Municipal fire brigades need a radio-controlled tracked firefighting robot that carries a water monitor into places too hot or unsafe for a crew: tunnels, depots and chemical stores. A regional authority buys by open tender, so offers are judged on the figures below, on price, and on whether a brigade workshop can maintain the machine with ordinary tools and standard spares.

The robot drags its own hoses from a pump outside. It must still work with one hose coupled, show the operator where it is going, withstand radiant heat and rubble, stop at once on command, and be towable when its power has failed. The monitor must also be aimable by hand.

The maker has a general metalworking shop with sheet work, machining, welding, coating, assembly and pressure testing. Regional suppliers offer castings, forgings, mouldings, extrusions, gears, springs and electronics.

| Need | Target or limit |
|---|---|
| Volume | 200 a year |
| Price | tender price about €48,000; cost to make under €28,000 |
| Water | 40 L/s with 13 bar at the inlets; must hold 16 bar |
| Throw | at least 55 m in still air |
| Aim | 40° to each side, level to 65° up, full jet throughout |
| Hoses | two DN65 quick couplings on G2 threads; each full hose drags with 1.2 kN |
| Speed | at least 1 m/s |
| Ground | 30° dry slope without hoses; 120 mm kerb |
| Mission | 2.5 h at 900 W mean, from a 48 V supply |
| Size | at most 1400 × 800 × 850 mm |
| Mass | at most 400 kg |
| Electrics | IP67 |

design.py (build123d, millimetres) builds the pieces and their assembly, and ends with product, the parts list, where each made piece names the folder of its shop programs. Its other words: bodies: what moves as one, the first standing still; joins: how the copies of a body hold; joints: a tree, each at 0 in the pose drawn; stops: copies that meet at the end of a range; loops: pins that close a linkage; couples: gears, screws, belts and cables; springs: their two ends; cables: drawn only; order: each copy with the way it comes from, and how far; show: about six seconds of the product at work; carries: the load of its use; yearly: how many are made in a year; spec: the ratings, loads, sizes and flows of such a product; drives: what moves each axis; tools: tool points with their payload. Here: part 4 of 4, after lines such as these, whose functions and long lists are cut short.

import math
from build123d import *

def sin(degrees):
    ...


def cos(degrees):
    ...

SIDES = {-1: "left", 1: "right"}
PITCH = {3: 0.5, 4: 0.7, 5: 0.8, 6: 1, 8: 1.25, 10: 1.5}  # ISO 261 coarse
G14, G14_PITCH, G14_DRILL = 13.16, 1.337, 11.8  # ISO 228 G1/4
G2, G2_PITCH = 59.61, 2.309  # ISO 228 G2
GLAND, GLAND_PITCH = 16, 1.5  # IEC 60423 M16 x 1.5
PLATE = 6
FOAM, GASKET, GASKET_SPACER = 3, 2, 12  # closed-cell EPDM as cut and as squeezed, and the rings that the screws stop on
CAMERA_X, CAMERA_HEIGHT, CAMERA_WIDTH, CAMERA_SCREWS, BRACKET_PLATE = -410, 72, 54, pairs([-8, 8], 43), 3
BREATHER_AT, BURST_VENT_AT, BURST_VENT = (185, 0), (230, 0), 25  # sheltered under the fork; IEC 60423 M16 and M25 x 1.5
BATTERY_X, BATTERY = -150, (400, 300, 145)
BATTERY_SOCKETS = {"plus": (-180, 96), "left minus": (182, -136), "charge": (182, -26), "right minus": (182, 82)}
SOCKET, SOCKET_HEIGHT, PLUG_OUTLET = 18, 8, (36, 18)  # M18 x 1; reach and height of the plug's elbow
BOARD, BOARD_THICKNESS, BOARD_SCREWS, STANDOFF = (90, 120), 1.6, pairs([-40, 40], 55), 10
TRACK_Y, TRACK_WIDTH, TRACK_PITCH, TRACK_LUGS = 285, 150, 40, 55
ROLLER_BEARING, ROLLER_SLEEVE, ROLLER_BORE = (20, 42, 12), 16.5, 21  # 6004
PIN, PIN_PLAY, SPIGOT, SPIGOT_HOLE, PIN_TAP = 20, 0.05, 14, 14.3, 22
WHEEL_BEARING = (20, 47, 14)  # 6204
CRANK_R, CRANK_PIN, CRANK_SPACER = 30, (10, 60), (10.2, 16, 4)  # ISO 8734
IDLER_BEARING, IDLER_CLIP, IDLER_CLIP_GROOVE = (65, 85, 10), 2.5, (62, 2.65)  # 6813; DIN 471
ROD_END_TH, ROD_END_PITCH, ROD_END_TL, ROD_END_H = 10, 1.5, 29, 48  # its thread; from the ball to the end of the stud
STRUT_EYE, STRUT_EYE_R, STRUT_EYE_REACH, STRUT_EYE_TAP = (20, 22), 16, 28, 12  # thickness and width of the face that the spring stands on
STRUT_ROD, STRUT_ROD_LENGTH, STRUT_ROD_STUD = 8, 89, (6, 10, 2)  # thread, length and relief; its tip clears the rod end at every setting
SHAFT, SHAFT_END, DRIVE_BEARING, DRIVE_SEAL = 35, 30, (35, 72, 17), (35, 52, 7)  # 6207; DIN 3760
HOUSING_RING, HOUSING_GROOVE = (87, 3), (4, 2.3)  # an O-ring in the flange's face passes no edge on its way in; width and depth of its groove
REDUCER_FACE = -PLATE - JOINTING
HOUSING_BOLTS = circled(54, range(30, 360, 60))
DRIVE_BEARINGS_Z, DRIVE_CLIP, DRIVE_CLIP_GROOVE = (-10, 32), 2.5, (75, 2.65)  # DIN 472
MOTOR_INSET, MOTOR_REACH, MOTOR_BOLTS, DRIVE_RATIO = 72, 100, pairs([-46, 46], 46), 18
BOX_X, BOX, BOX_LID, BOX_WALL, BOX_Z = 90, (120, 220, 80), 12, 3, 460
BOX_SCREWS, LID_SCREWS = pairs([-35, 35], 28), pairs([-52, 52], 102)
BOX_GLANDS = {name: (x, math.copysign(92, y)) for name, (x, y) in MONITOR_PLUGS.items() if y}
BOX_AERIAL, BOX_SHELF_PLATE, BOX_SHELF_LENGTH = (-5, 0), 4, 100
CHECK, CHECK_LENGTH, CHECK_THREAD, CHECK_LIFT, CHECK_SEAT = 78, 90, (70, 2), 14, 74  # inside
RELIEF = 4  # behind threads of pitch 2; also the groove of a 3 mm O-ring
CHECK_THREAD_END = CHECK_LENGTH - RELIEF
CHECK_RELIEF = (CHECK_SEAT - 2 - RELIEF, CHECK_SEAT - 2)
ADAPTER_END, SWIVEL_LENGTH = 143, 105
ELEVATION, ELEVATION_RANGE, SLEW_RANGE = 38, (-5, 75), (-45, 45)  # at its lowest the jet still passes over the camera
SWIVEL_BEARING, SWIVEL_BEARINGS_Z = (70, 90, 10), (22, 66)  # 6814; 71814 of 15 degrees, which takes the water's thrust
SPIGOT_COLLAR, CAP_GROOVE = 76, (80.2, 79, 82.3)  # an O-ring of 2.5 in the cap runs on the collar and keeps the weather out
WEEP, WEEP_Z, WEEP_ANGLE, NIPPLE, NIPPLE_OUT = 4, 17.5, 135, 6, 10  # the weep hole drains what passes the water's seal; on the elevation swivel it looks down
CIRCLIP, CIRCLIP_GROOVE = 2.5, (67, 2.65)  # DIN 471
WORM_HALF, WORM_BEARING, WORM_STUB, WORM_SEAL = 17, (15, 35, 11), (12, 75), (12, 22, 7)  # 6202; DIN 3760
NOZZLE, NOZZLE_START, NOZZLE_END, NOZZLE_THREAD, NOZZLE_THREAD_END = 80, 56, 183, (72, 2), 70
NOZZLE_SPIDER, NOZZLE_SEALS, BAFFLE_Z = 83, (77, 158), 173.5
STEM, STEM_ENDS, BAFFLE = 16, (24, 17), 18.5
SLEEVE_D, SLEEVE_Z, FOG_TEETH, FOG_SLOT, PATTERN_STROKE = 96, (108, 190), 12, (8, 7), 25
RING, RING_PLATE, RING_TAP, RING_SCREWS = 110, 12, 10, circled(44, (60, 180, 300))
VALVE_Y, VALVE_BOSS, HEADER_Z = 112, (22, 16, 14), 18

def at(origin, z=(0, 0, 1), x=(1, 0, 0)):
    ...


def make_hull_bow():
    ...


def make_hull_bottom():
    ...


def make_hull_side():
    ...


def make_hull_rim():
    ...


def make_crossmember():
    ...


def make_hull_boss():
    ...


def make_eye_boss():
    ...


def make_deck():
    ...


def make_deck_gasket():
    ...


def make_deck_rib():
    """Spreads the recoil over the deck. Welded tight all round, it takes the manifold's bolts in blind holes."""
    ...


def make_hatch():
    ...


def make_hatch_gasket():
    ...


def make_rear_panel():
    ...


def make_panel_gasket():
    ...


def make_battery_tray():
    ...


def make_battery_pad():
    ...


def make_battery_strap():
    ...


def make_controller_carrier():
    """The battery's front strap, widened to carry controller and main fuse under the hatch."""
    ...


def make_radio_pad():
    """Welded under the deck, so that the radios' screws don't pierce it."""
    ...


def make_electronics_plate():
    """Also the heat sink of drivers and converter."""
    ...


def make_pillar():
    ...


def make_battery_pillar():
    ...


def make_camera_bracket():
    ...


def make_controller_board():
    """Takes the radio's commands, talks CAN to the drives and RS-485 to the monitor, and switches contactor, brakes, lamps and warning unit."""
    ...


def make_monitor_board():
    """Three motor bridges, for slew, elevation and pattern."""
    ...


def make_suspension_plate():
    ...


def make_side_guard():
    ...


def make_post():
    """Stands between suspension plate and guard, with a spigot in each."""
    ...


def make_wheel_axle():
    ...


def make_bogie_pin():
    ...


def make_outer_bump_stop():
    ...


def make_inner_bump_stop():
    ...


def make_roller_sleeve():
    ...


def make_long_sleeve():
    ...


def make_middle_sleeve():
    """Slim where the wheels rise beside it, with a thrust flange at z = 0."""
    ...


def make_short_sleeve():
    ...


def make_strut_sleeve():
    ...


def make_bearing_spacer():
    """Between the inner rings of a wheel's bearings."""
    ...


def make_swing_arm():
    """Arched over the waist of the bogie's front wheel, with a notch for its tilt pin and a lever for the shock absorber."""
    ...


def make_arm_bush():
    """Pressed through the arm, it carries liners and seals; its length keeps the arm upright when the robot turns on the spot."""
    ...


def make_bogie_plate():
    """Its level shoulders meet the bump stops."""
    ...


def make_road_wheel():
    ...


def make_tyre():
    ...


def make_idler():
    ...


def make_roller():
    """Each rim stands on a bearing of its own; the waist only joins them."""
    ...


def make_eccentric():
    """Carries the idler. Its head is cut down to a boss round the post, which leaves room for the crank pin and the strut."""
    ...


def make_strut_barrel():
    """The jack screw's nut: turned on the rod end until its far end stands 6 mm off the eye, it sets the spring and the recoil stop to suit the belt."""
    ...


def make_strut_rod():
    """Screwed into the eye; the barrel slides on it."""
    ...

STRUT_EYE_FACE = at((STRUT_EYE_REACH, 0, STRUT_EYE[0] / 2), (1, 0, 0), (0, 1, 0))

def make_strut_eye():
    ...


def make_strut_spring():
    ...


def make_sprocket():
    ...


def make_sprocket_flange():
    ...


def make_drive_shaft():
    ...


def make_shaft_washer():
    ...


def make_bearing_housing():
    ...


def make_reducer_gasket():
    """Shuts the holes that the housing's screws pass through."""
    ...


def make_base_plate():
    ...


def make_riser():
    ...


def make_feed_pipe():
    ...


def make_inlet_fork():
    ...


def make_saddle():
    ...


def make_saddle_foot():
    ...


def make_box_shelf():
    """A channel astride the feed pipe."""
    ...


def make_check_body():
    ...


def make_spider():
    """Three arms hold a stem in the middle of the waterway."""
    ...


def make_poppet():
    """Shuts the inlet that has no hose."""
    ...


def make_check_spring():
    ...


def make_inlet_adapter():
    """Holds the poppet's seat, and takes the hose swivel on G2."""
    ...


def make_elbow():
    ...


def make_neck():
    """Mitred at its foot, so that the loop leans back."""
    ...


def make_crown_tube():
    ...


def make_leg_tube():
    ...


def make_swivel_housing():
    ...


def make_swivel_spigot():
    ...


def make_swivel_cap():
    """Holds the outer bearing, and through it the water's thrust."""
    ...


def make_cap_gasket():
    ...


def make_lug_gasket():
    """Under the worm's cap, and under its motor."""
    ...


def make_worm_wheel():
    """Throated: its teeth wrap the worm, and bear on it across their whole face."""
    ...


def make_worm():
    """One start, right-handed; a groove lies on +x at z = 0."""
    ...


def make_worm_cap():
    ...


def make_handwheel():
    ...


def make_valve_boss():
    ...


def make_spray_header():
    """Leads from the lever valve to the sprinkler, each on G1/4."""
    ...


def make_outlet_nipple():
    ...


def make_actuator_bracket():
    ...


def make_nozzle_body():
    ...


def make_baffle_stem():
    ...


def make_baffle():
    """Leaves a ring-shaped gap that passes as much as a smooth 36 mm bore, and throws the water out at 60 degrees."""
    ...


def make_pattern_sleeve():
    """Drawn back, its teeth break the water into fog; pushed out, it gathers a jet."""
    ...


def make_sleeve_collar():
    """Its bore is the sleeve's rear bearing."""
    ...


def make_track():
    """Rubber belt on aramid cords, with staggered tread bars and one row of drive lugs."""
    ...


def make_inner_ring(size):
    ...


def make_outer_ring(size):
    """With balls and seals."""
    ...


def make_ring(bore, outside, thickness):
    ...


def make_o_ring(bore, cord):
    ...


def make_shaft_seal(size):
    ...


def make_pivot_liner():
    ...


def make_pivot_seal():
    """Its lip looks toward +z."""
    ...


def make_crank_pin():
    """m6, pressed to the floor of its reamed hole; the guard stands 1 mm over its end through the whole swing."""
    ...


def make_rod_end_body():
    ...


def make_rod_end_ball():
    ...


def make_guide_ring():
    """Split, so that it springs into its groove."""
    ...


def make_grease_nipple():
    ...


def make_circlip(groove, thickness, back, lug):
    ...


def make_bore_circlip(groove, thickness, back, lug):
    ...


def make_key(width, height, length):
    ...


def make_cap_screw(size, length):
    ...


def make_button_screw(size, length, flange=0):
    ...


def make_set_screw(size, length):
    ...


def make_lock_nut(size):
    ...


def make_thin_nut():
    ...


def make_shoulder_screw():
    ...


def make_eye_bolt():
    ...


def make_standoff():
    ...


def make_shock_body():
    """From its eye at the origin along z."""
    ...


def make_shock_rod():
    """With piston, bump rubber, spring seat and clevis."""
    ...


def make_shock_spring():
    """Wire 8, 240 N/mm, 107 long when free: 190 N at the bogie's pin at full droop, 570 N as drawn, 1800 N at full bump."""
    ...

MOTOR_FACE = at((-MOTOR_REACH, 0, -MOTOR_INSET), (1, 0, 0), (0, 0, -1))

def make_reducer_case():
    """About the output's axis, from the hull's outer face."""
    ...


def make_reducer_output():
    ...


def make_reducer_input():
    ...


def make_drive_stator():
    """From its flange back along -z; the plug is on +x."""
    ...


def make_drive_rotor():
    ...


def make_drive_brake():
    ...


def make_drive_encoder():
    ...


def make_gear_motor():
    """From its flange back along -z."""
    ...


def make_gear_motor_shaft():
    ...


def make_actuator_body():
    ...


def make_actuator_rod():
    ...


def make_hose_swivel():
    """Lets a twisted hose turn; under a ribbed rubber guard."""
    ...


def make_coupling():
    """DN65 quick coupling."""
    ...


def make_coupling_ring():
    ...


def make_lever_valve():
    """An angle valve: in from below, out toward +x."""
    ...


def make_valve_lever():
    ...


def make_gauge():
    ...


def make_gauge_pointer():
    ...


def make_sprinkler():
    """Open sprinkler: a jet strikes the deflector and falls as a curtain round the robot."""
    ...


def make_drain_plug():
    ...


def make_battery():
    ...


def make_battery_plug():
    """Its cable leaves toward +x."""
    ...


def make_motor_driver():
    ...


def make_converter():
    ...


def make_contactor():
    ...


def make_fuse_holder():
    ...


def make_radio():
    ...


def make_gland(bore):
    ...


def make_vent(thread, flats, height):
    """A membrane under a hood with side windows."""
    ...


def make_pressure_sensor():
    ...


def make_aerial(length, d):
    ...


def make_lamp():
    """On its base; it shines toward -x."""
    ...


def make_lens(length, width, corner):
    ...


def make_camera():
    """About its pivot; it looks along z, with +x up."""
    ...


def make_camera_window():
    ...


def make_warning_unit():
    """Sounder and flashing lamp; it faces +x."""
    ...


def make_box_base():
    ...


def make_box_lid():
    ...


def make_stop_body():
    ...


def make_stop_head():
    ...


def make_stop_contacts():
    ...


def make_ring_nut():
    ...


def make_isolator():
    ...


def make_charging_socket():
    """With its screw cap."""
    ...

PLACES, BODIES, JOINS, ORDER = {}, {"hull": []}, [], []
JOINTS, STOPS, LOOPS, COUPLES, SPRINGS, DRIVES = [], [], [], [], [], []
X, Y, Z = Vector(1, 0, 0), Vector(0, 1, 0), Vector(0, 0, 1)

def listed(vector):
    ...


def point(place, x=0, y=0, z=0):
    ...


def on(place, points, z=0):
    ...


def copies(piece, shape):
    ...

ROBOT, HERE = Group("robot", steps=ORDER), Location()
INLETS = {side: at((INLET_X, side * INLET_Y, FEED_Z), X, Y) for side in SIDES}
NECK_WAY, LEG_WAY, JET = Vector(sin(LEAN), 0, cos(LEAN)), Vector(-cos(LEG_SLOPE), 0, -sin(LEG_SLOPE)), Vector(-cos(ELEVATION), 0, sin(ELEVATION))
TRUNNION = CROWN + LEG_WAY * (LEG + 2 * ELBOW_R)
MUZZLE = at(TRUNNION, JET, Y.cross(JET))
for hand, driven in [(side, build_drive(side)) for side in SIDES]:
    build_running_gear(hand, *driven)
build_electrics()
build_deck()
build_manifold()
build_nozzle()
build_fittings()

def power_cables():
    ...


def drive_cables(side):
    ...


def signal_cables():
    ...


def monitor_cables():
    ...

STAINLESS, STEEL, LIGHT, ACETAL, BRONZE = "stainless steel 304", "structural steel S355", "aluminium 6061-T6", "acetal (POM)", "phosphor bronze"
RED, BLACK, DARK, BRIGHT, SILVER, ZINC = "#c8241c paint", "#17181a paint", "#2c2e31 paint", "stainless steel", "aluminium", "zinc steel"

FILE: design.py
MADE = {
    (STAINLESS, BLACK): ["Hull bow", "Hull bottom", "Hull side", "Hull rim", "Crossmember", "Hull boss", "Eye boss", "Rear panel"],
    (STAINLESS, RED): ["Deck", "Deck rib", "Radio pad", "Hatch", "Camera bracket", "Base plate", "Riser", "Feed pipe", "Inlet fork", "Saddle", "Saddle foot", "Box shelf", "Check body", "Elbow", "Neck",
                       "Crown tube", "Leg tube", "Valve boss", "Swivel housing", "Swivel spigot", "Swivel cap", "Outlet nipple", "Actuator bracket"],
    (STAINLESS, BRIGHT): ["Post", "Wheel axle", "Bogie pin", "Inner bump stop", "Outer bump stop", "Bearing spacer", "Shaft washer", "Check spider", "Nozzle spider", "Check spring", "Baffle stem", "Baffle",
                          "Arm bush", "Strut barrel", "Strut eye", "Strut spring"],
    ("stainless steel 420", BRIGHT): ["Worm"],
    ("foam", "black rubber"): ["Deck gasket", "Hatch gasket", "Panel gasket", "Battery pad"],
    ("card", "#5f7a66 plastic"): ["Reducer gasket", "Cap gasket", "Lug gasket"],  # waterproof fibre jointing
    ("rubber NR", "black rubber"): ["Tyre"],
    (STEEL, BLACK): ["Suspension plate", "Side guard", "Swing arm", "Bogie plate", "Sprocket flange"],
    ("mild steel S235", ZINC): ["Battery tray"],
    ("steel C45", BLACK): ["Sprocket"],
    ("alloy steel 42CrMo4", ZINC): ["Drive shaft"],
    (LIGHT, SILVER): ["Battery strap", "Controller carrier", "Battery pillar", "Electronics plate", "Pillar", "Inlet adapter", "Pattern sleeve"],
    (LIGHT, "#17181a anodised"): ["Road wheel", "Roller", "Idler", "Eccentric", "Bearing housing", "Handwheel"],
    ("phenolic laminate", "black plastic"): ["Sleeve collar"],
    (LIGHT, "#c8241c anodised"): ["Nozzle body"],
    (LIGHT, RED): ["Worm cap", "Spray header"],
    (ACETAL, "black plastic"): ["Long sleeve", "Middle sleeve", "Short sleeve", "Roller sleeve", "Strut sleeve", "Poppet"],
    (BRONZE, "bronze"): ["Strut rod", "Worm wheel"],
    ("FR4", "green plastic"): ["Controller board", "Monitor board"],
}


def thread(male, d, z0, z1, pitch=None, place=HERE):
    return {"male": male, "d": d, "pitch": pitch or PITCH[d], "from": listed(point(place, z=z0)), "to": listed(point(place, z=z1))}


def taps(d, places, z0, z1):
    return [thread(False, d, z0, z1, place=place) for place in places]


def bought(name, finish, grams=None, *threads, material=None):
    return {"bought": name, "finish": finish, **{key: value for key, value in (("grams", grams), ("threads", list(threads)), ("material", material)) if value}}


def unit(name, **parts):
    """The parts of one bought unit: piece=(finish, grams, threads)."""
    return {piece.replace("_", " "): bought(name, *part) for piece, part in parts.items()}


PIECES = {name: {"folder": name.lower().replace(" ", "_"), "material": material, "finish": finish} for (material, finish), names in MADE.items() for name in names}
PIECES["Check spider"]["folder"] = PIECES["Nozzle spider"]["folder"] = "spider"
PIECES["Check body"]["threads"] = [thread(False, CHECK_THREAD[0], CHECK_THREAD_END, CHECK_RELIEF[1], CHECK_THREAD[1])]
PIECES["Inlet adapter"]["threads"] = [thread(True, CHECK_THREAD[0], CHECK_SEAT, CHECK_THREAD_END, CHECK_THREAD[1]), thread(True, G2, ADAPTER_END + 20, ADAPTER_END + 5, G2_PITCH)]
PIECES["Outlet nipple"]["threads"] = [thread(True, NOZZLE_THREAD[0], NOZZLE_THREAD_END, NOZZLE_START + RELIEF, NOZZLE_THREAD[1])]
PIECES["Nozzle body"]["threads"] = [thread(False, NOZZLE_THREAD[0], NOZZLE_START, NOZZLE_THREAD_END, NOZZLE_THREAD[1])]
PIECES["Baffle stem"]["threads"] = [thread(True, 10, BAFFLE_Z + STEM_ENDS[1], BAFFLE_Z + 3), thread(True, 10, NOZZLE_SPIDER - 14, NOZZLE_SPIDER + 7)]
PIECES["Strut rod"]["threads"] = [thread(True, STRUT_ROD_STUD[0], -STRUT_ROD_STUD[1], -STRUT_ROD_STUD[2])]
PIECES["Strut eye"]["threads"] = [thread(False, STRUT_ROD_STUD[0], 0, -STRUT_EYE_TAP, place=STRUT_EYE_FACE)]
PIECES["Baffle"]["threads"] = [thread(False, 10, BAFFLE_Z, BAFFLE_Z + BAFFLE)]

# Screws without a patch or a lock nut go in with thread locker, and the G1/4 threads with sealant; neither is listed as a join
STANDARDS = {"Cap screw": "ISO4762", "Set screw": "ISO4026", "Lock nut": "ISO7040", "Thin nut": "ISO4035"}
for kind, standard in STANDARDS.items():
    PIECES.update({name: bought(name.replace(kind, standard), BRIGHT) for name in PLACES if name.startswith(f"{kind} M")})
for size, length, grams in ((5, 8, 2), (5, 10, 2), (6, 12, 4), (6, 14, 4), (6, 16, 4), (8, 16, 9), (10, 25, 21)):
    PIECES[f"Button screw M{size}x{length}"] = bought(f"button head screw ISO 7380 M{size}x{length}, stainless A2, with locking and sealing patch", BRIGHT, grams, thread(True, size, 0, -length))
PIECES.update({name: bought(name.replace("O-ring", "ORING"), "black rubber", material="rubber EPDM") for name in PLACES if name.startswith("O-ring")})
PIECES.update({name: bought(f"parallel key DIN6885 A {name[4:].replace('x', ' x ')}, steel C45", "steel", material="steel C45") for name in PLACES if name.startswith("Key 8")})
PIECES["Key 5x5x16"] = bought("parallel key DIN6885 A 5 x 5 x 16, stainless A4", BRIGHT, material="stainless steel 316")
for size, name, grams in ((6204, "BEARING 6204", (None, None)), (6004, "BEARING 6004", (None, None)), (6207, "sealed ball bearing 6207-2RS, 35 x 72 x 17", (90, 200)),
                          (6813, "sealed ball bearing 6813-2RS, 65 x 85 x 10", (42, 85)), (6202, "sealed stainless ball bearing S6202-2RS, 15 x 35 x 11", (14, 31)),
                          (6814, "sealed stainless ball bearing S6814-2RS, 70 x 90 x 10", (45, 90)),
                          (71814, "sealed stainless angular contact ball bearing S71814C-2RZ, 70 x 90 x 10", (45, 90))):
    PIECES.update({f"Bearing {size} {ring} ring": bought(name, "steel", weight) for ring, weight in zip(("inner", "outer"), grams)})

GLAND_STUD, PANEL_STUD, G14_STUD = thread(True, GLAND, 0, -6, GLAND_PITCH), thread(True, 22, 0, -12, 1.5), thread(True, G14, 0, -10, G14_PITCH)
PIECES.update({
    "Flanged screw M10x20": bought("flanged button head screw ISO 7380-2 M10x20, stainless A2, with locking patch", BRIGHT, 20, thread(True, 10, 0, -20)),
    "Flanged screw M6x25": bought("flanged button head screw ISO 7380-2 M6x25, stainless A2, with locking patch", BRIGHT, 7, thread(True, 6, 0, -25)),
    "Sealing screw M4x8": bought("sealing cap screw M4x8, stainless A2, with an O-ring under its head", BRIGHT, 2, thread(True, 4, 0, -8)),
    "Set screw M8x16": bought("set screw ISO 4026 M8x16, stainless A4-80, with locking patch", BRIGHT, 5, thread(True, 8, 0, -16)),
    "Gasket spacer": bought("stainless spacer ring 6.4 x 12 x 2", BRIGHT, 1),
    "Shoulder screw": bought("shoulder screw 10 x 25, M8, ISO 7379, 12.9", "blackened steel", 29, thread(True, 8, -25, -38)),
    "Shim ring": bought("shim ring 20 x 28 x 2, stainless, DIN 988", BRIGHT, 5),
    "Circlip 70": {**bought("shaft circlip DIN 471 70 x 2.5, groove 67 x 2.65", BRIGHT, 22, material="stainless spring steel 301"), "flexible": True},
    "Circlip 65": {**bought("shaft circlip DIN 471 65 x 2.5, groove 62 x 2.65", BRIGHT, 18, material="stainless spring steel 301"), "flexible": True},
    "Bore circlip 72": {**bought("bore circlip DIN 472 72 x 2.5, groove 75 x 2.65", "blackened steel", 19, material="spring steel"), "flexible": True},
    "Guide ring": {**bought("split guide ring of filled PTFE tape, 1.5 thick, for a groove of 6.3 and a bore of 80", "grey plastic", 5, material="PTFE"), "flexible": True},
    "Grease nipple": bought("grease nipple M6, DIN 71412 A, straight, stainless", BRIGHT, 3, thread(True, NIPPLE, 0, -5.5)),
    "Worm seal": bought("rotary shaft seal 12 x 22 x 7, type AS, nbr", "black rubber", 4, material="rubber NBR"),
    "Shaft seal": bought("rotary shaft seal 35 x 52 x 7, type AS, nbr", "black rubber", 16, material="rubber NBR"),
    "Pivot liner": bought("wrapped composite bush 20 x 23 x 15, bronze-backed, PTFE-lined", "bronze", 12),
    "Pivot seal": bought("lip seal 20 x 26 x 4, nbr", "black rubber", 2, material="rubber NBR"),
    "Crank pin": bought("hardened dowel pin 10 m6 x 60, stainless C1, ISO 8734", BRIGHT, 37),
    "Crank spacer": bought("stainless spacer ring 10.2 x 16 x 4", BRIGHT, 4),
    "Breather": bought("membrane breather M16 x 1.5, 16 L/min at 70 mbar, stainless, with seal, IP68", BRIGHT, 18, GLAND_STUD),
    "Burst vent": bought("battery burst vent M25 x 1.5, opens at 0.1 bar, 25 L/s at 0.15 bar, with seal, IP68", "black plastic", 20, thread(True, BURST_VENT, 0, -PLATE, GLAND_PITCH)),
    "Pressure sensor": bought("pressure transmitter 0 to 25 bar, 24 V, 4 to 20 mA, G1/4, with lead, IP67", BRIGHT, 80, G14_STUD),
    "Eye bolt": bought("eye bolt DIN580 M10, 230 kg, stainless A2", BRIGHT, 110, thread(True, 10, 0, -17)),
    "Standoff": bought("brass board spacer M3, 10 high, stud and tapped hole", "brass", 2, thread(True, 3, 0, -6), thread(False, 3, STANDOFF, STANDOFF - 7)),
    "Track": bought(f"endless rubber track {TRACK_WIDTH} x {TRACK_PITCH} x {TRACK_LUGS}, aramid cords, flame-retardant", "black rubber", 7800, material="rubber CR"),
    "Battery": bought("LiFePO4 battery 48 V 60 Ah in a steel case, with protection board, thermistor and sealed sockets", DARK, 35000,
                      *[thread(True, SOCKET, SOCKET_HEIGHT, 0, 1, place) for place in on(HERE, BATTERY_SOCKETS.values(), BATTERY[2])]),
    "Battery plug": bought("sealed, keyed elbow plug 150 A with a screw ring M18 x 1", "orange plastic", 45, thread(False, SOCKET, 0, SOCKET_HEIGHT + 1, 1)),
    "Motor driver": bought("brushless servo driver 48 V, 40 A, 90 A peak, CAN, with precharge", SILVER, 750),
    "Converter": bought("DC converter 48 V to 24 V, 20 A", SILVER, 320),
    "Converter fuse": bought("covered fuse holder with fuse 15 A 80 V", "black plastic", 110),
    "Contactor": bought("sealed DC contactor 150 A, coil 24 V", "black plastic", 400),
    "Fuse holder": bought("covered fuse holder with fuse 100 A 80 V", "black plastic", 110),
    "Control radio": bought("control radio receiver 24 V 1 W, serial", SILVER, 70),
    "Video radio": bought("video radio transmitter 24 V 5 W", SILVER, 80),
    "Isolator": bought("battery isolator switch 125 A, IP67, with panel seal", "red plastic", 120, PANEL_STUD),
    "Charging socket": bought("charging socket 20 A, five poles, with screw cap and panel seal, IP68", "black plastic", 30, PANEL_STUD),
    "Ring nut": bought("panel ring nut M22 x 1.5", "black plastic", 3, thread(False, 22, 0, 6, 1.5)),
    "Cable gland": bought("brass cable gland M16 x 1.5, cable 5 to 9 mm, IP68", "nickel", 24, GLAND_STUD),
    "Control aerial": bought("whip aerial 433 MHz on a sealed M16 base", "black plastic", 45, GLAND_STUD),
    "Video aerial": bought("rod aerial 1.4 GHz on a sealed M16 base", "black plastic", 45, GLAND_STUD),
    "Box aerial": bought("whip aerial 868 MHz on a sealed M16 base", "black plastic", 30, GLAND_STUD),
    "Hose swivel": bought("hose swivel G2, 16 bar, with gasket and rubber guard", "black rubber", 800, thread(False, G2, 0, 20, G2_PITCH),
                          thread(True, G2, SWIVEL_LENGTH, SWIVEL_LENGTH + 20, G2_PITCH), material="aluminium 6061-T6"),
    "Drain plug": bought("screw plug DIN 908 G1/4 with seal, stainless", BRIGHT, 14, thread(True, G14, 0, -8, G14_PITCH)),
    "Sprinkler": bought("open cooling sprinkler G1/4, 20 L/min", DARK, 110, G14_STUD, material="brass C360"),
    **unit("right-angle helical bevel reducer 18:1, 200 N m, hollow shaft 30",
           Reducer_case=(DARK, 7200, *taps(8, on(HERE, HOUSING_BOLTS), REDUCER_FACE, REDUCER_FACE - 18), *taps(8, on(MOTOR_FACE, MOTOR_BOLTS), 0, 18)), Reducer_output=("steel", 1500), Reducer_input=("steel", 600)),
    **unit("brushless motor 48 V 1.5 kW 3000 rpm, 110 flange, with 24 V spring holding brake 12 N m and encoder",
           Drive_stator=(DARK, 5200), Drive_rotor=("steel", 2600), Drive_brake=(ZINC, 1700), Drive_encoder=("black plastic", 150)),
    **unit("rod end M10, male, right-hand, bore 10, 14 kN", Rod_end=(ZINC, 37, thread(True, ROD_END_TH, -ROD_END_H, ROD_END_TL - ROD_END_H)), Rod_end_ball=("chrome", 17)),
    **unit("coil-over shock absorber, 166 between PTFE-lined eyes, stroke 14, spring 240 N/mm, free length 107", Shock_body=(BLACK, 260), Shock_rod=("steel", 170), Shock_spring=(BLACK, 290)),
    **unit("sealed planetary gear motor 24 V 2.7 A, 45 rpm, 5 N m, with multi-turn absolute encoder", Gear_motor=(DARK, 620), Gear_motor_shaft=("steel", 12)),
    **unit("self-locking linear actuator 24 V 1 A, 800 N, 4 mm/s, stroke 25, with end switches",
           Actuator=(DARK, 190), Actuator_rod=(BRIGHT, 25, thread(False, 6, SLEEVE_Z[0] - RING_PLATE, SLEEVE_Z[0] - RING_PLATE - 14))),
    **unit("quick hose coupling DN65, G2, with gasket", Hose_coupling=(SILVER, 480, thread(False, G2, 0, 20, G2_PITCH)), Coupling_ring=("#2a58c0 plastic", 50)),
    **unit("angle valve G1/4, quarter turn, 16 bar", Cooling_valve=(RED, 110, G14_STUD, thread(True, G14, 18, 28, G14_PITCH, at((0, 0, HEADER_Z), X, Y))), Cooling_valve_lever=(DARK, 45)),
    **unit("white 50 mm manometer to 25 bar, G1/4 below", Gauge=("white paint", 90, G14_STUD), Gauge_pointer=(RED, 1)),
    **unit("LED work lamp 24 V 18 W on a sealed, swivelling M16 base, IP67", Lamp=(BLACK, 300, GLAND_STUD), Lamp_lens=("clear", 8)),
    **unit("bullet camera 24 V 3 W, IP67", Camera=("white paint", 260, *taps(5, [at((0, side * CAMERA_WIDTH / 2, 0), side * Y) for side in SIDES], 0, -9)), Camera_window=("black plastic", 6)),
    **unit("sounder with flashing lamp 24 V 6 W, IP67", Warning_unit=("black plastic", 170, thread(True, 8, 0, -9)), Warning_lens=("dark grey plastic", 8)),
    **unit("die-cast aluminium enclosure 220 x 120 x 80 with lid seal, IP67",
           Box=("#9c9e9c paint", 850, *taps(4, on(HERE, LID_SCREWS, BOX[2] - BOX_LID), 0, -12), *taps(3, on(HERE, BOARD_SCREWS, BOX_WALL + STANDOFF), 0, -7),
                *[thread(False, GLAND, 0, BOX_WALL + 1, GLAND_PITCH, place) for place in on(HERE, BOX_GLANDS.values())]),
           Box_lid=("#c9cbcb paint", 350, thread(False, GLAND, BOX_LID, BOX_LID - BOX_WALL - 1, GLAND_PITCH, Pos(*BOX_AERIAL)))),
    **unit("emergency stop button 22 mm, 40 mm head, twist release, 2 NC, IP67, with panel seal", Stop_button=("yellow plastic", 20, PANEL_STUD), Stop_button_head=("red plastic", 18), Stop_button_contacts=("black plastic", 30)),
})


if __name__ == "__main__":
    assembly = Compound(children=[
        *copies("Hull bottom", make_hull_bottom()),  # Hull bottom
        *copies("Hull bow", make_hull_bow()),  # Hull bow
        *copies("Crossmember", make_crossmember()),  # Crossmember
        *copies("Hull side", make_hull_side()),  # Hull side
        *copies("Hull boss", make_hull_boss()),  # Hull boss
        *copies("Hull rim", make_hull_rim()),  # Hull rim
        *copies("Eye boss", make_eye_boss()),  # Eye boss
        *copies("Reducer gasket", make_reducer_gasket()),  # Reducer gasket
        *copies("Drive shaft", make_drive_shaft()),  # Drive shaft
        *copies("Bearing housing", make_bearing_housing()),  # Bearing housing
        *copies("Sprocket", make_sprocket()),  # Sprocket
        *copies("Sprocket flange", make_sprocket_flange()),  # Sprocket flange
        *copies("Shaft washer", make_shaft_washer()),  # Shaft washer
        *copies("Suspension plate", make_suspension_plate()),  # Suspension plate
        *copies("Post", make_post()),  # Post
        *copies("Inner bump stop", make_inner_bump_stop()),  # Inner bump stop
        *copies("Outer bump stop", make_outer_bump_stop()),  # Outer bump stop
        *copies("Idler", make_idler()),  # Idler
        *copies("Eccentric", make_eccentric()),  # Eccentric
        *copies("Strut barrel", make_strut_barrel()),  # Strut barrel
        *copies("Strut rod", make_strut_rod()),  # Strut rod
        *copies("Strut eye", make_strut_eye()),  # Strut eye
        *copies("Strut spring", make_strut_spring()),  # Strut spring
        *copies("Strut sleeve", make_strut_sleeve()),  # Strut sleeve
        *copies("Long sleeve", make_long_sleeve()),  # Long sleeve
        *copies("Middle sleeve", make_middle_sleeve()),  # Middle sleeve
        *copies("Swing arm", make_swing_arm()),  # Swing arm
        *copies("Arm bush", make_arm_bush()),  # Arm bush
        *copies("Bogie plate", make_bogie_plate()),  # Bogie plate
        *copies("Bogie pin", make_bogie_pin()),  # Bogie pin
        *copies("Wheel axle", make_wheel_axle()),  # Wheel axle
        *copies("Road wheel", make_road_wheel()),  # Road wheel
        *copies("Tyre", make_tyre()),  # Tyre
        *copies("Bearing spacer", make_bearing_spacer()),  # Bearing spacer
        *copies("Short sleeve", make_short_sleeve()),  # Short sleeve
        *copies("Roller", make_roller()),  # Roller
        *copies("Roller sleeve", make_roller_sleeve()),  # Roller sleeve
        *copies("Side guard", make_side_guard()),  # Side guard
        *copies("Battery tray", make_battery_tray()),  # Battery tray
        *copies("Battery pad", make_battery_pad()),  # Battery pad
        *copies("Battery strap", make_battery_strap()),  # Battery strap
        *copies("Battery pillar", make_battery_pillar()),  # Battery pillar
        *copies("Controller carrier", make_controller_carrier()),  # Controller carrier
        *copies("Electronics plate", make_electronics_plate()),  # Electronics plate
        *copies("Controller board", make_controller_board()),  # Controller board
        *copies("Pillar", make_pillar()),  # Pillar
        *copies("Rear panel", make_rear_panel()),  # Rear panel
        *copies("Panel gasket", make_panel_gasket()),  # Panel gasket
        *copies("Deck", make_deck()),  # Deck
        *copies("Deck rib", make_deck_rib()),  # Deck rib
        *copies("Radio pad", make_radio_pad()),  # Radio pad
        *copies("Deck gasket", make_deck_gasket()),  # Deck gasket
        *copies("Hatch gasket", make_hatch_gasket()),  # Hatch gasket
        *copies("Hatch", make_hatch()),  # Hatch
        *copies("Camera bracket", make_camera_bracket()),  # Camera bracket
        *copies("Base plate", make_base_plate()),  # Base plate
        *copies("Riser", make_riser()),  # Riser
        *copies("Swivel housing", make_swivel_housing()),  # Swivel housing
        *copies("Feed pipe", make_feed_pipe()),  # Feed pipe
        *copies("Saddle", make_saddle()),  # Saddle
        *copies("Saddle foot", make_saddle_foot()),  # Saddle foot
        *copies("Box shelf", make_box_shelf()),  # Box shelf
        *copies("Inlet fork", make_inlet_fork()),  # Inlet fork
        *copies("Valve boss", make_valve_boss()),  # Valve boss
        *copies("Check body", make_check_body()),  # Check body
        *copies("Check spider", make_spider()),  # Check spider
        *copies("Check spring", make_check_spring()),  # Check spring
        *copies("Poppet", make_poppet()),  # Poppet
        *copies("Inlet adapter", make_inlet_adapter()),  # Inlet adapter
        *copies("Swivel spigot", make_swivel_spigot()),  # Swivel spigot
        *copies("Neck", make_neck()),  # Neck
        *copies("Elbow", make_elbow()),  # Elbow
        *copies("Crown tube", make_crown_tube()),  # Crown tube
        *copies("Leg tube", make_leg_tube()),  # Leg tube
        *copies("Outlet nipple", make_outlet_nipple()),  # Outlet nipple
        *copies("Actuator bracket", make_actuator_bracket()),  # Actuator bracket
        *copies("Swivel cap", make_swivel_cap()),  # Swivel cap
        *copies("Cap gasket", make_cap_gasket()),  # Cap gasket
        *copies("Lug gasket", make_lug_gasket()),  # Lug gasket
        *copies("Worm wheel", make_worm_wheel()),  # Worm wheel
        *copies("Worm", make_worm()),  # Worm
        *copies("Worm cap", make_worm_cap()),  # Worm cap
        *copies("Handwheel", make_handwheel()),  # Handwheel
        *copies("Baffle stem", make_baffle_stem()),  # Baffle stem
        *copies("Nozzle spider", make_spider()),  # Nozzle spider
        *copies("Nozzle body", make_nozzle_body()),  # Nozzle body
        *copies("Baffle", make_baffle()),  # Baffle
        *copies("Pattern sleeve", make_pattern_sleeve()),  # Pattern sleeve
        *copies("Sleeve collar", make_sleeve_collar()),  # Sleeve collar
        *copies("Spray header", make_spray_header()),  # Spray header
        *copies("Monitor board", make_monitor_board()),  # Monitor board
        *copies("Eye bolt", make_eye_bolt()),  # Eye bolt
        *copies("Reducer case", make_reducer_case()),  # Reducer case
        *copies("Reducer output", make_reducer_output()),  # Reducer output
        *copies("Reducer input", make_reducer_input()),  # Reducer input
        *copies("Drive stator", make_drive_stator()),  # Drive stator
        *copies("Drive rotor", make_drive_rotor()),  # Drive rotor
        *copies("Drive brake", make_drive_brake()),  # Drive brake
        *copies("Drive encoder", make_drive_encoder()),  # Drive encoder
        *copies("Bearing 6207 inner ring", make_inner_ring(DRIVE_BEARING)),  # Bearing 6207 inner ring
        *copies("Bearing 6207 outer ring", make_outer_ring(DRIVE_BEARING)),  # Bearing 6207 outer ring
        *copies("Shaft seal", make_shaft_seal(DRIVE_SEAL)),  # Shaft seal
        *copies("Bore circlip 72", make_bore_circlip(DRIVE_CLIP_GROOVE[0], DRIVE_CLIP, 6.4, 7.8)),  # Bore circlip 72
        *copies("O-ring 87x3", make_o_ring(*HOUSING_RING)),  # O-ring 87x3
        *copies("Key 8x7x32", make_key(8, 7, 32)),  # Key 8x7x32
        *copies("Key 8x7x50", make_key(8, 7, 50)),  # Key 8x7x50
        *copies("Bearing 6813 inner ring", make_inner_ring(IDLER_BEARING)),  # Bearing 6813 inner ring
        *copies("Bearing 6813 outer ring", make_outer_ring(IDLER_BEARING)),  # Bearing 6813 outer ring
        *copies("Circlip 65", make_circlip(IDLER_CLIP_GROOVE[0], IDLER_CLIP, 6.3, 7.8)),  # Circlip 65

        *copies("Crank pin", make_crank_pin()),  # Crank pin
        *copies("Crank spacer", make_ring(*CRANK_SPACER)),  # Crank spacer
        *copies("Rod end", make_rod_end_body()),  # Rod end
        *copies("Rod end ball", make_rod_end_ball()),  # Rod end ball
        *copies("Thin nut M10", make_thin_nut()),  # Thin nut M10
        *copies("Pivot liner", make_pivot_liner()),  # Pivot liner
        *copies("Pivot seal", make_pivot_seal()),  # Pivot seal
        *copies("Shock body", make_shock_body()),  # Shock body
        *copies("Shock rod", make_shock_rod()),  # Shock rod
        *copies("Shock spring", make_shock_spring()),  # Shock spring
        *copies("Shoulder screw", make_shoulder_screw()),  # Shoulder screw
        *copies("Shim ring", make_ring(PIN, 28, 2)),  # Shim ring
        *copies("Bearing 6204 inner ring", make_inner_ring(WHEEL_BEARING)),  # Bearing 6204 inner ring
        *copies("Bearing 6204 outer ring", make_outer_ring(WHEEL_BEARING)),  # Bearing 6204 outer ring
        *copies("Bearing 6004 inner ring", make_inner_ring(ROLLER_BEARING)),  # Bearing 6004 inner ring
        *copies("Bearing 6004 outer ring", make_outer_ring(ROLLER_BEARING)),  # Bearing 6004 outer ring
        *copies("Track", make_track()),  # Track
        *copies("Battery", make_battery()),  # Battery
        *copies("Battery plug", make_battery_plug()),  # Battery plug
        *copies("Motor driver", make_motor_driver()),  # Motor driver
        *copies("Converter", make_converter()),  # Converter
        *copies("Contactor", make_contactor()),  # Contactor
        *copies("Fuse holder", make_fuse_holder()),  # Fuse holder
        *copies("Converter fuse", make_fuse_holder()),  # Converter fuse
        *copies("Control radio", make_radio()),  # Control radio
        *copies("Video radio", make_radio()),  # Video radio
        *copies("Standoff", make_standoff()),  # Standoff
        *copies("Isolator", make_isolator()),  # Isolator
        *copies("Ring nut", make_ring_nut()),  # Ring nut
        *copies("Charging socket", make_charging_socket()),  # Charging socket
        *copies("Gasket spacer", make_ring(6.4, GASKET_SPACER, GASKET)),  # Gasket spacer
        *copies("Stop button", make_stop_body()),  # Stop button
        *copies("Stop button head", make_stop_head()),  # Stop button head
        *copies("Stop button contacts", make_stop_contacts()),  # Stop button contacts
        *copies("Cable gland", make_gland(6)),  # Cable gland
        *copies("Breather", make_vent(GLAND, 19, 12)),  # Breather
        *copies("Burst vent", make_vent(BURST_VENT, 32, 16)),  # Burst vent
        *copies("Control aerial", make_aerial(248, 6)),  # Control aerial
        *copies("Video aerial", make_aerial(153, 12)),  # Video aerial
        *copies("Lamp", make_lamp()),  # Lamp
        *copies("Lamp lens", make_lens(48, 46, 9)),  # Lamp lens
        *copies("Camera", make_camera()),  # Camera
        *copies("Camera window", make_camera_window()),  # Camera window
        *copies("O-ring 67x3", make_o_ring(67, 3)),  # O-ring 67x3
        *copies("Hose swivel", make_hose_swivel()),  # Hose swivel
        *copies("Hose coupling", make_coupling()),  # Hose coupling
        *copies("Coupling ring", make_coupling_ring()),  # Coupling ring
        *copies("Drain plug", make_drain_plug()),  # Drain plug
        *copies("Pressure sensor", make_pressure_sensor()),  # Pressure sensor
        *copies("Bearing 71814 inner ring", make_inner_ring(SWIVEL_BEARING)),  # Bearing 71814 inner ring
        *copies("Bearing 71814 outer ring", make_outer_ring(SWIVEL_BEARING)),  # Bearing 71814 outer ring
        *copies("Key 5x5x16", make_key(5, 5, 16)),  # Key 5x5x16
        *copies("Bearing 6814 inner ring", make_inner_ring(SWIVEL_BEARING)),  # Bearing 6814 inner ring
        *copies("Bearing 6814 outer ring", make_outer_ring(SWIVEL_BEARING)),  # Bearing 6814 outer ring
        *copies("Circlip 70", make_circlip(CIRCLIP_GROOVE[0], CIRCLIP, 6.6, 8)),  # Circlip 70
        *copies("O-ring 63x2.5", make_o_ring(63, 2.5)),  # O-ring 63x2.5
        *copies("O-ring 76x2.5", make_o_ring(SPIGOT_COLLAR, 2.5)),  # O-ring 76x2.5
        *copies("Grease nipple", make_grease_nipple()),  # Grease nipple
        *copies("Worm seal", make_shaft_seal(WORM_SEAL)),  # Worm seal
        *copies("Bearing 6202 inner ring", make_inner_ring(WORM_BEARING)),  # Bearing 6202 inner ring
        *copies("Bearing 6202 outer ring", make_outer_ring(WORM_BEARING)),  # Bearing 6202 outer ring
        *copies("Gear motor", make_gear_motor()),  # Gear motor
        *copies("Gear motor shaft", make_gear_motor_shaft()),  # Gear motor shaft
        *copies("O-ring 75x3", make_o_ring(75, 3)),  # O-ring 75x3
        *copies("Guide ring", make_guide_ring()),  # Guide ring
        *copies("Actuator", make_actuator_body()),  # Actuator
        *copies("Actuator rod", make_actuator_rod()),  # Actuator rod
        *copies("Cooling valve", make_lever_valve()),  # Cooling valve
        *copies("Cooling valve lever", make_valve_lever()),  # Cooling valve lever
        *copies("Gauge", make_gauge()),  # Gauge
        *copies("Gauge pointer", make_gauge_pointer()),  # Gauge pointer
        *copies("Sprinkler", make_sprinkler()),  # Sprinkler
        *copies("Warning unit", make_warning_unit()),  # Warning unit
        *copies("Warning lens", make_lens(48, 46, 9)),  # Warning lens
        *copies("Box", make_box_base()),  # Box
        *copies("Box lid", make_box_lid()),  # Box lid
        *copies("Box aerial", make_aerial(135, 5)),  # Box aerial
        *copies("Button screw M10x25", make_button_screw(10, 25)),  # Button screw M10x25
        *copies("Button screw M5x10", make_button_screw(5, 10)),  # Button screw M5x10
        *copies("Button screw M5x8", make_button_screw(5, 8)),  # Button screw M5x8
        *copies("Button screw M6x12", make_button_screw(6, 12)),  # Button screw M6x12
        *copies("Button screw M6x14", make_button_screw(6, 14)),  # Button screw M6x14
        *copies("Button screw M6x16", make_button_screw(6, 16)),  # Button screw M6x16
        *copies("Button screw M8x16", make_button_screw(8, 16)),  # Button screw M8x16
        *copies("Cap screw M10x25", make_cap_screw(10, 25)),  # Cap screw M10x25
        *copies("Cap screw M10x30", make_cap_screw(10, 30)),  # Cap screw M10x30
        *copies("Cap screw M3x6", make_cap_screw(3, 6)),  # Cap screw M3x6
        *copies("Cap screw M4x10", make_cap_screw(4, 10)),  # Cap screw M4x10
        *copies("Cap screw M4x12", make_cap_screw(4, 12)),  # Cap screw M4x12
        *copies("Cap screw M4x16", make_cap_screw(4, 16)),  # Cap screw M4x16
        *copies("Cap screw M4x20", make_cap_screw(4, 20)),  # Cap screw M4x20
        *copies("Cap screw M4x8", make_cap_screw(4, 8)),  # Cap screw M4x8
        *copies("Cap screw M5x20", make_cap_screw(5, 20)),  # Cap screw M5x20
        *copies("Cap screw M8x150", make_cap_screw(8, 150)),  # Cap screw M8x150
        *copies("Cap screw M8x170", make_cap_screw(8, 170)),  # Cap screw M8x170
        *copies("Cap screw M8x25", make_cap_screw(8, 25)),  # Cap screw M8x25
        *copies("Cap screw M8x30", make_cap_screw(8, 30)),  # Cap screw M8x30
        *copies("Flanged screw M10x20", make_button_screw(10, 20, flange=21.9)),  # Flanged screw M10x20
        *copies("Flanged screw M6x25", make_button_screw(6, 25, flange=13.6)),  # Flanged screw M6x25
        *copies("Lock nut M10", make_lock_nut(10)),  # Lock nut M10
        *copies("Lock nut M8", make_lock_nut(8)),  # Lock nut M8
        *copies("Sealing screw M4x8", make_cap_screw(4, 8)),  # Sealing screw M4x8
        *copies("Set screw M4x6", make_set_screw(4, 6)),  # Set screw M4x6
        *copies("Set screw M8x16", make_set_screw(8, 16)),  # Set screw M8x16
    ])

# Supply rails
# 48 V, 140 A peak: battery > 100 A fuse > isolator > contactor > two motor drivers, 16 and 10 mm2; each driver's minus goes straight back to the battery.
#   Drive motors: three single cores of 10 mm2 from their driver (orange), 35 A rated and 70 A peak; encoders to their driver (green); drivers on the controller's CAN (violet).
#   The converter takes its 48 V ahead of the contactor, through a 15 A fuse; the charging socket goes to the battery's protection board (orange).
# 24 V, 20 A: converter > controller board, where each branch has its fuse: lamps and warning unit 3 A, video radio and camera 1 A, control radio 0.5 A, pressure sensor 0.1 A, stop circuit 3 A, monitor 7.5 A.
#   The stop button (yellow) lies in the plus of the contactor's coil, of both brakes (grey) and of the monitor's relay: pressed, it cuts all five drives and the brakes close.
#   The pressure sensor on the riser sends 4 to 20 mA to the controller board (black).
#   The harness takes the relay's 24 V and an RS-485 line of its own to the monitor board, whose bridges drive slew and elevation (2.9 A at most) and pattern (1.4 A);
#   clock and data of the absolute encoders, and the end switches, go in the same cables.
# 24 V from outside, 1.4 A, to tow a dead robot: two spare poles of the charging socket (blue) > controller board > 2 A fuse > diodes > both brakes.
#   A diode keeps it off the stop circuit, so a pressed button stays in force; and its own relay breaks the contactor's coil, pressed or not.
# 5 V and 3.3 V: made on each board, for its processor, transceivers and the encoders.
product = {
    "name": "Tracked firefighting robot",
    "yearly": 200,
    "pieces": PIECES,
    "bodies": BODIES,
    "joins": JOINS,
    "joints": JOINTS,
    "stops": STOPS,
    "loops": LOOPS,
    "couples": COUPLES,
    "springs": SPRINGS,
    "drives": DRIVES,
    "tools": [{"on": "Nozzle body-1", "at": listed(point(MUZZLE, z=SLEEVE_Z[1])), "payload_kg": 2}],  # a plug-on foam tube
    "cables": power_cables() + drive_cables(-1) + drive_cables(1) + signal_cables() + monitor_cables(),
    "order": ORDER,
    # Tipping guard. The weight holds 900 N m about the rear bogie's pin; the full jet asks 160 N m as drawn, 320 at 30 degrees and 890 at its lowest, fog half as much, and hoses 0.41 N m a newton.
    # While the water is on, the controller adds them up from pressure, pattern, aim, tilt and drive current, and stays under 600 N m: it limits the drives' pull, opens the jet to fog and raises it.
    # At full pressure, and before the water comes, the nozzle goes under 30 degrees only as fog.
    "carries": [{"on": ["Nozzle body-1"], "newtons": 1600, "way": listed(-JET)}],  # recoil of the jet at 40 L/s
    "show": [
        {"move": {"left sprocket": 360, "right sprocket": 360}, "seconds": 1.5},
        {"light": True, "seconds": 0.3},
        {"move": {"slew": 40, "elevation": 30, "pattern": PATTERN_STROKE}, "seconds": 1.3},
        {"move": {"slew": -40, "elevation": 0, "pattern": 0}, "seconds": 1.4},
        {"move": {"slew": 0, "elevation": -ELEVATION}, "seconds": 1},
        {"move": {"elevation": 0}, "seconds": 0.8},
    ],
    "spec": {
        "size": [1240, 720, 766],
        "grams": 330000,
        "volts": 48, "watts": 900, "run_hours": 2.5, "ip": 67,  # the mean power of a mission; both drives together are rated at 3 kW
        "mates": [[f"Inlet adapter-{k}", "G2"] for k in (1, 2)],
        "flows": [{"of": "water", "bar": 13, "in": listed(point(inlet, z=ADAPTER_END + SWIVEL_LENGTH + 90)), "out": listed(point(MUZZLE, x=34, z=NOZZLE_END)),
                   "open": {f"{SIDES[side]} check valve": CHECK_LIFT}, "shut": {f"{SIDES[side]} check valve": 0}} for side, inlet in INLETS.items()],  # 8 bar are left at the nozzle
        "loads": [{"in": copy, "bar": 16} for copy in ("Inlet fork-1", "Riser-1", "Nozzle body-1")]
                 + [{"on": "Outlet nipple-1", "newtons": 1600, "at": listed(TRUNNION), "way": listed((cos(ELEVATION_RANGE[0]), 0, -sin(ELEVATION_RANGE[0])))}]  # the lowest jet
                 + [{"on": f"Hose coupling-{k}", "newtons": 1200, "way": [1, 0, 0]} for k in (1, 2)],  # the drag of two full hoses
    },
}
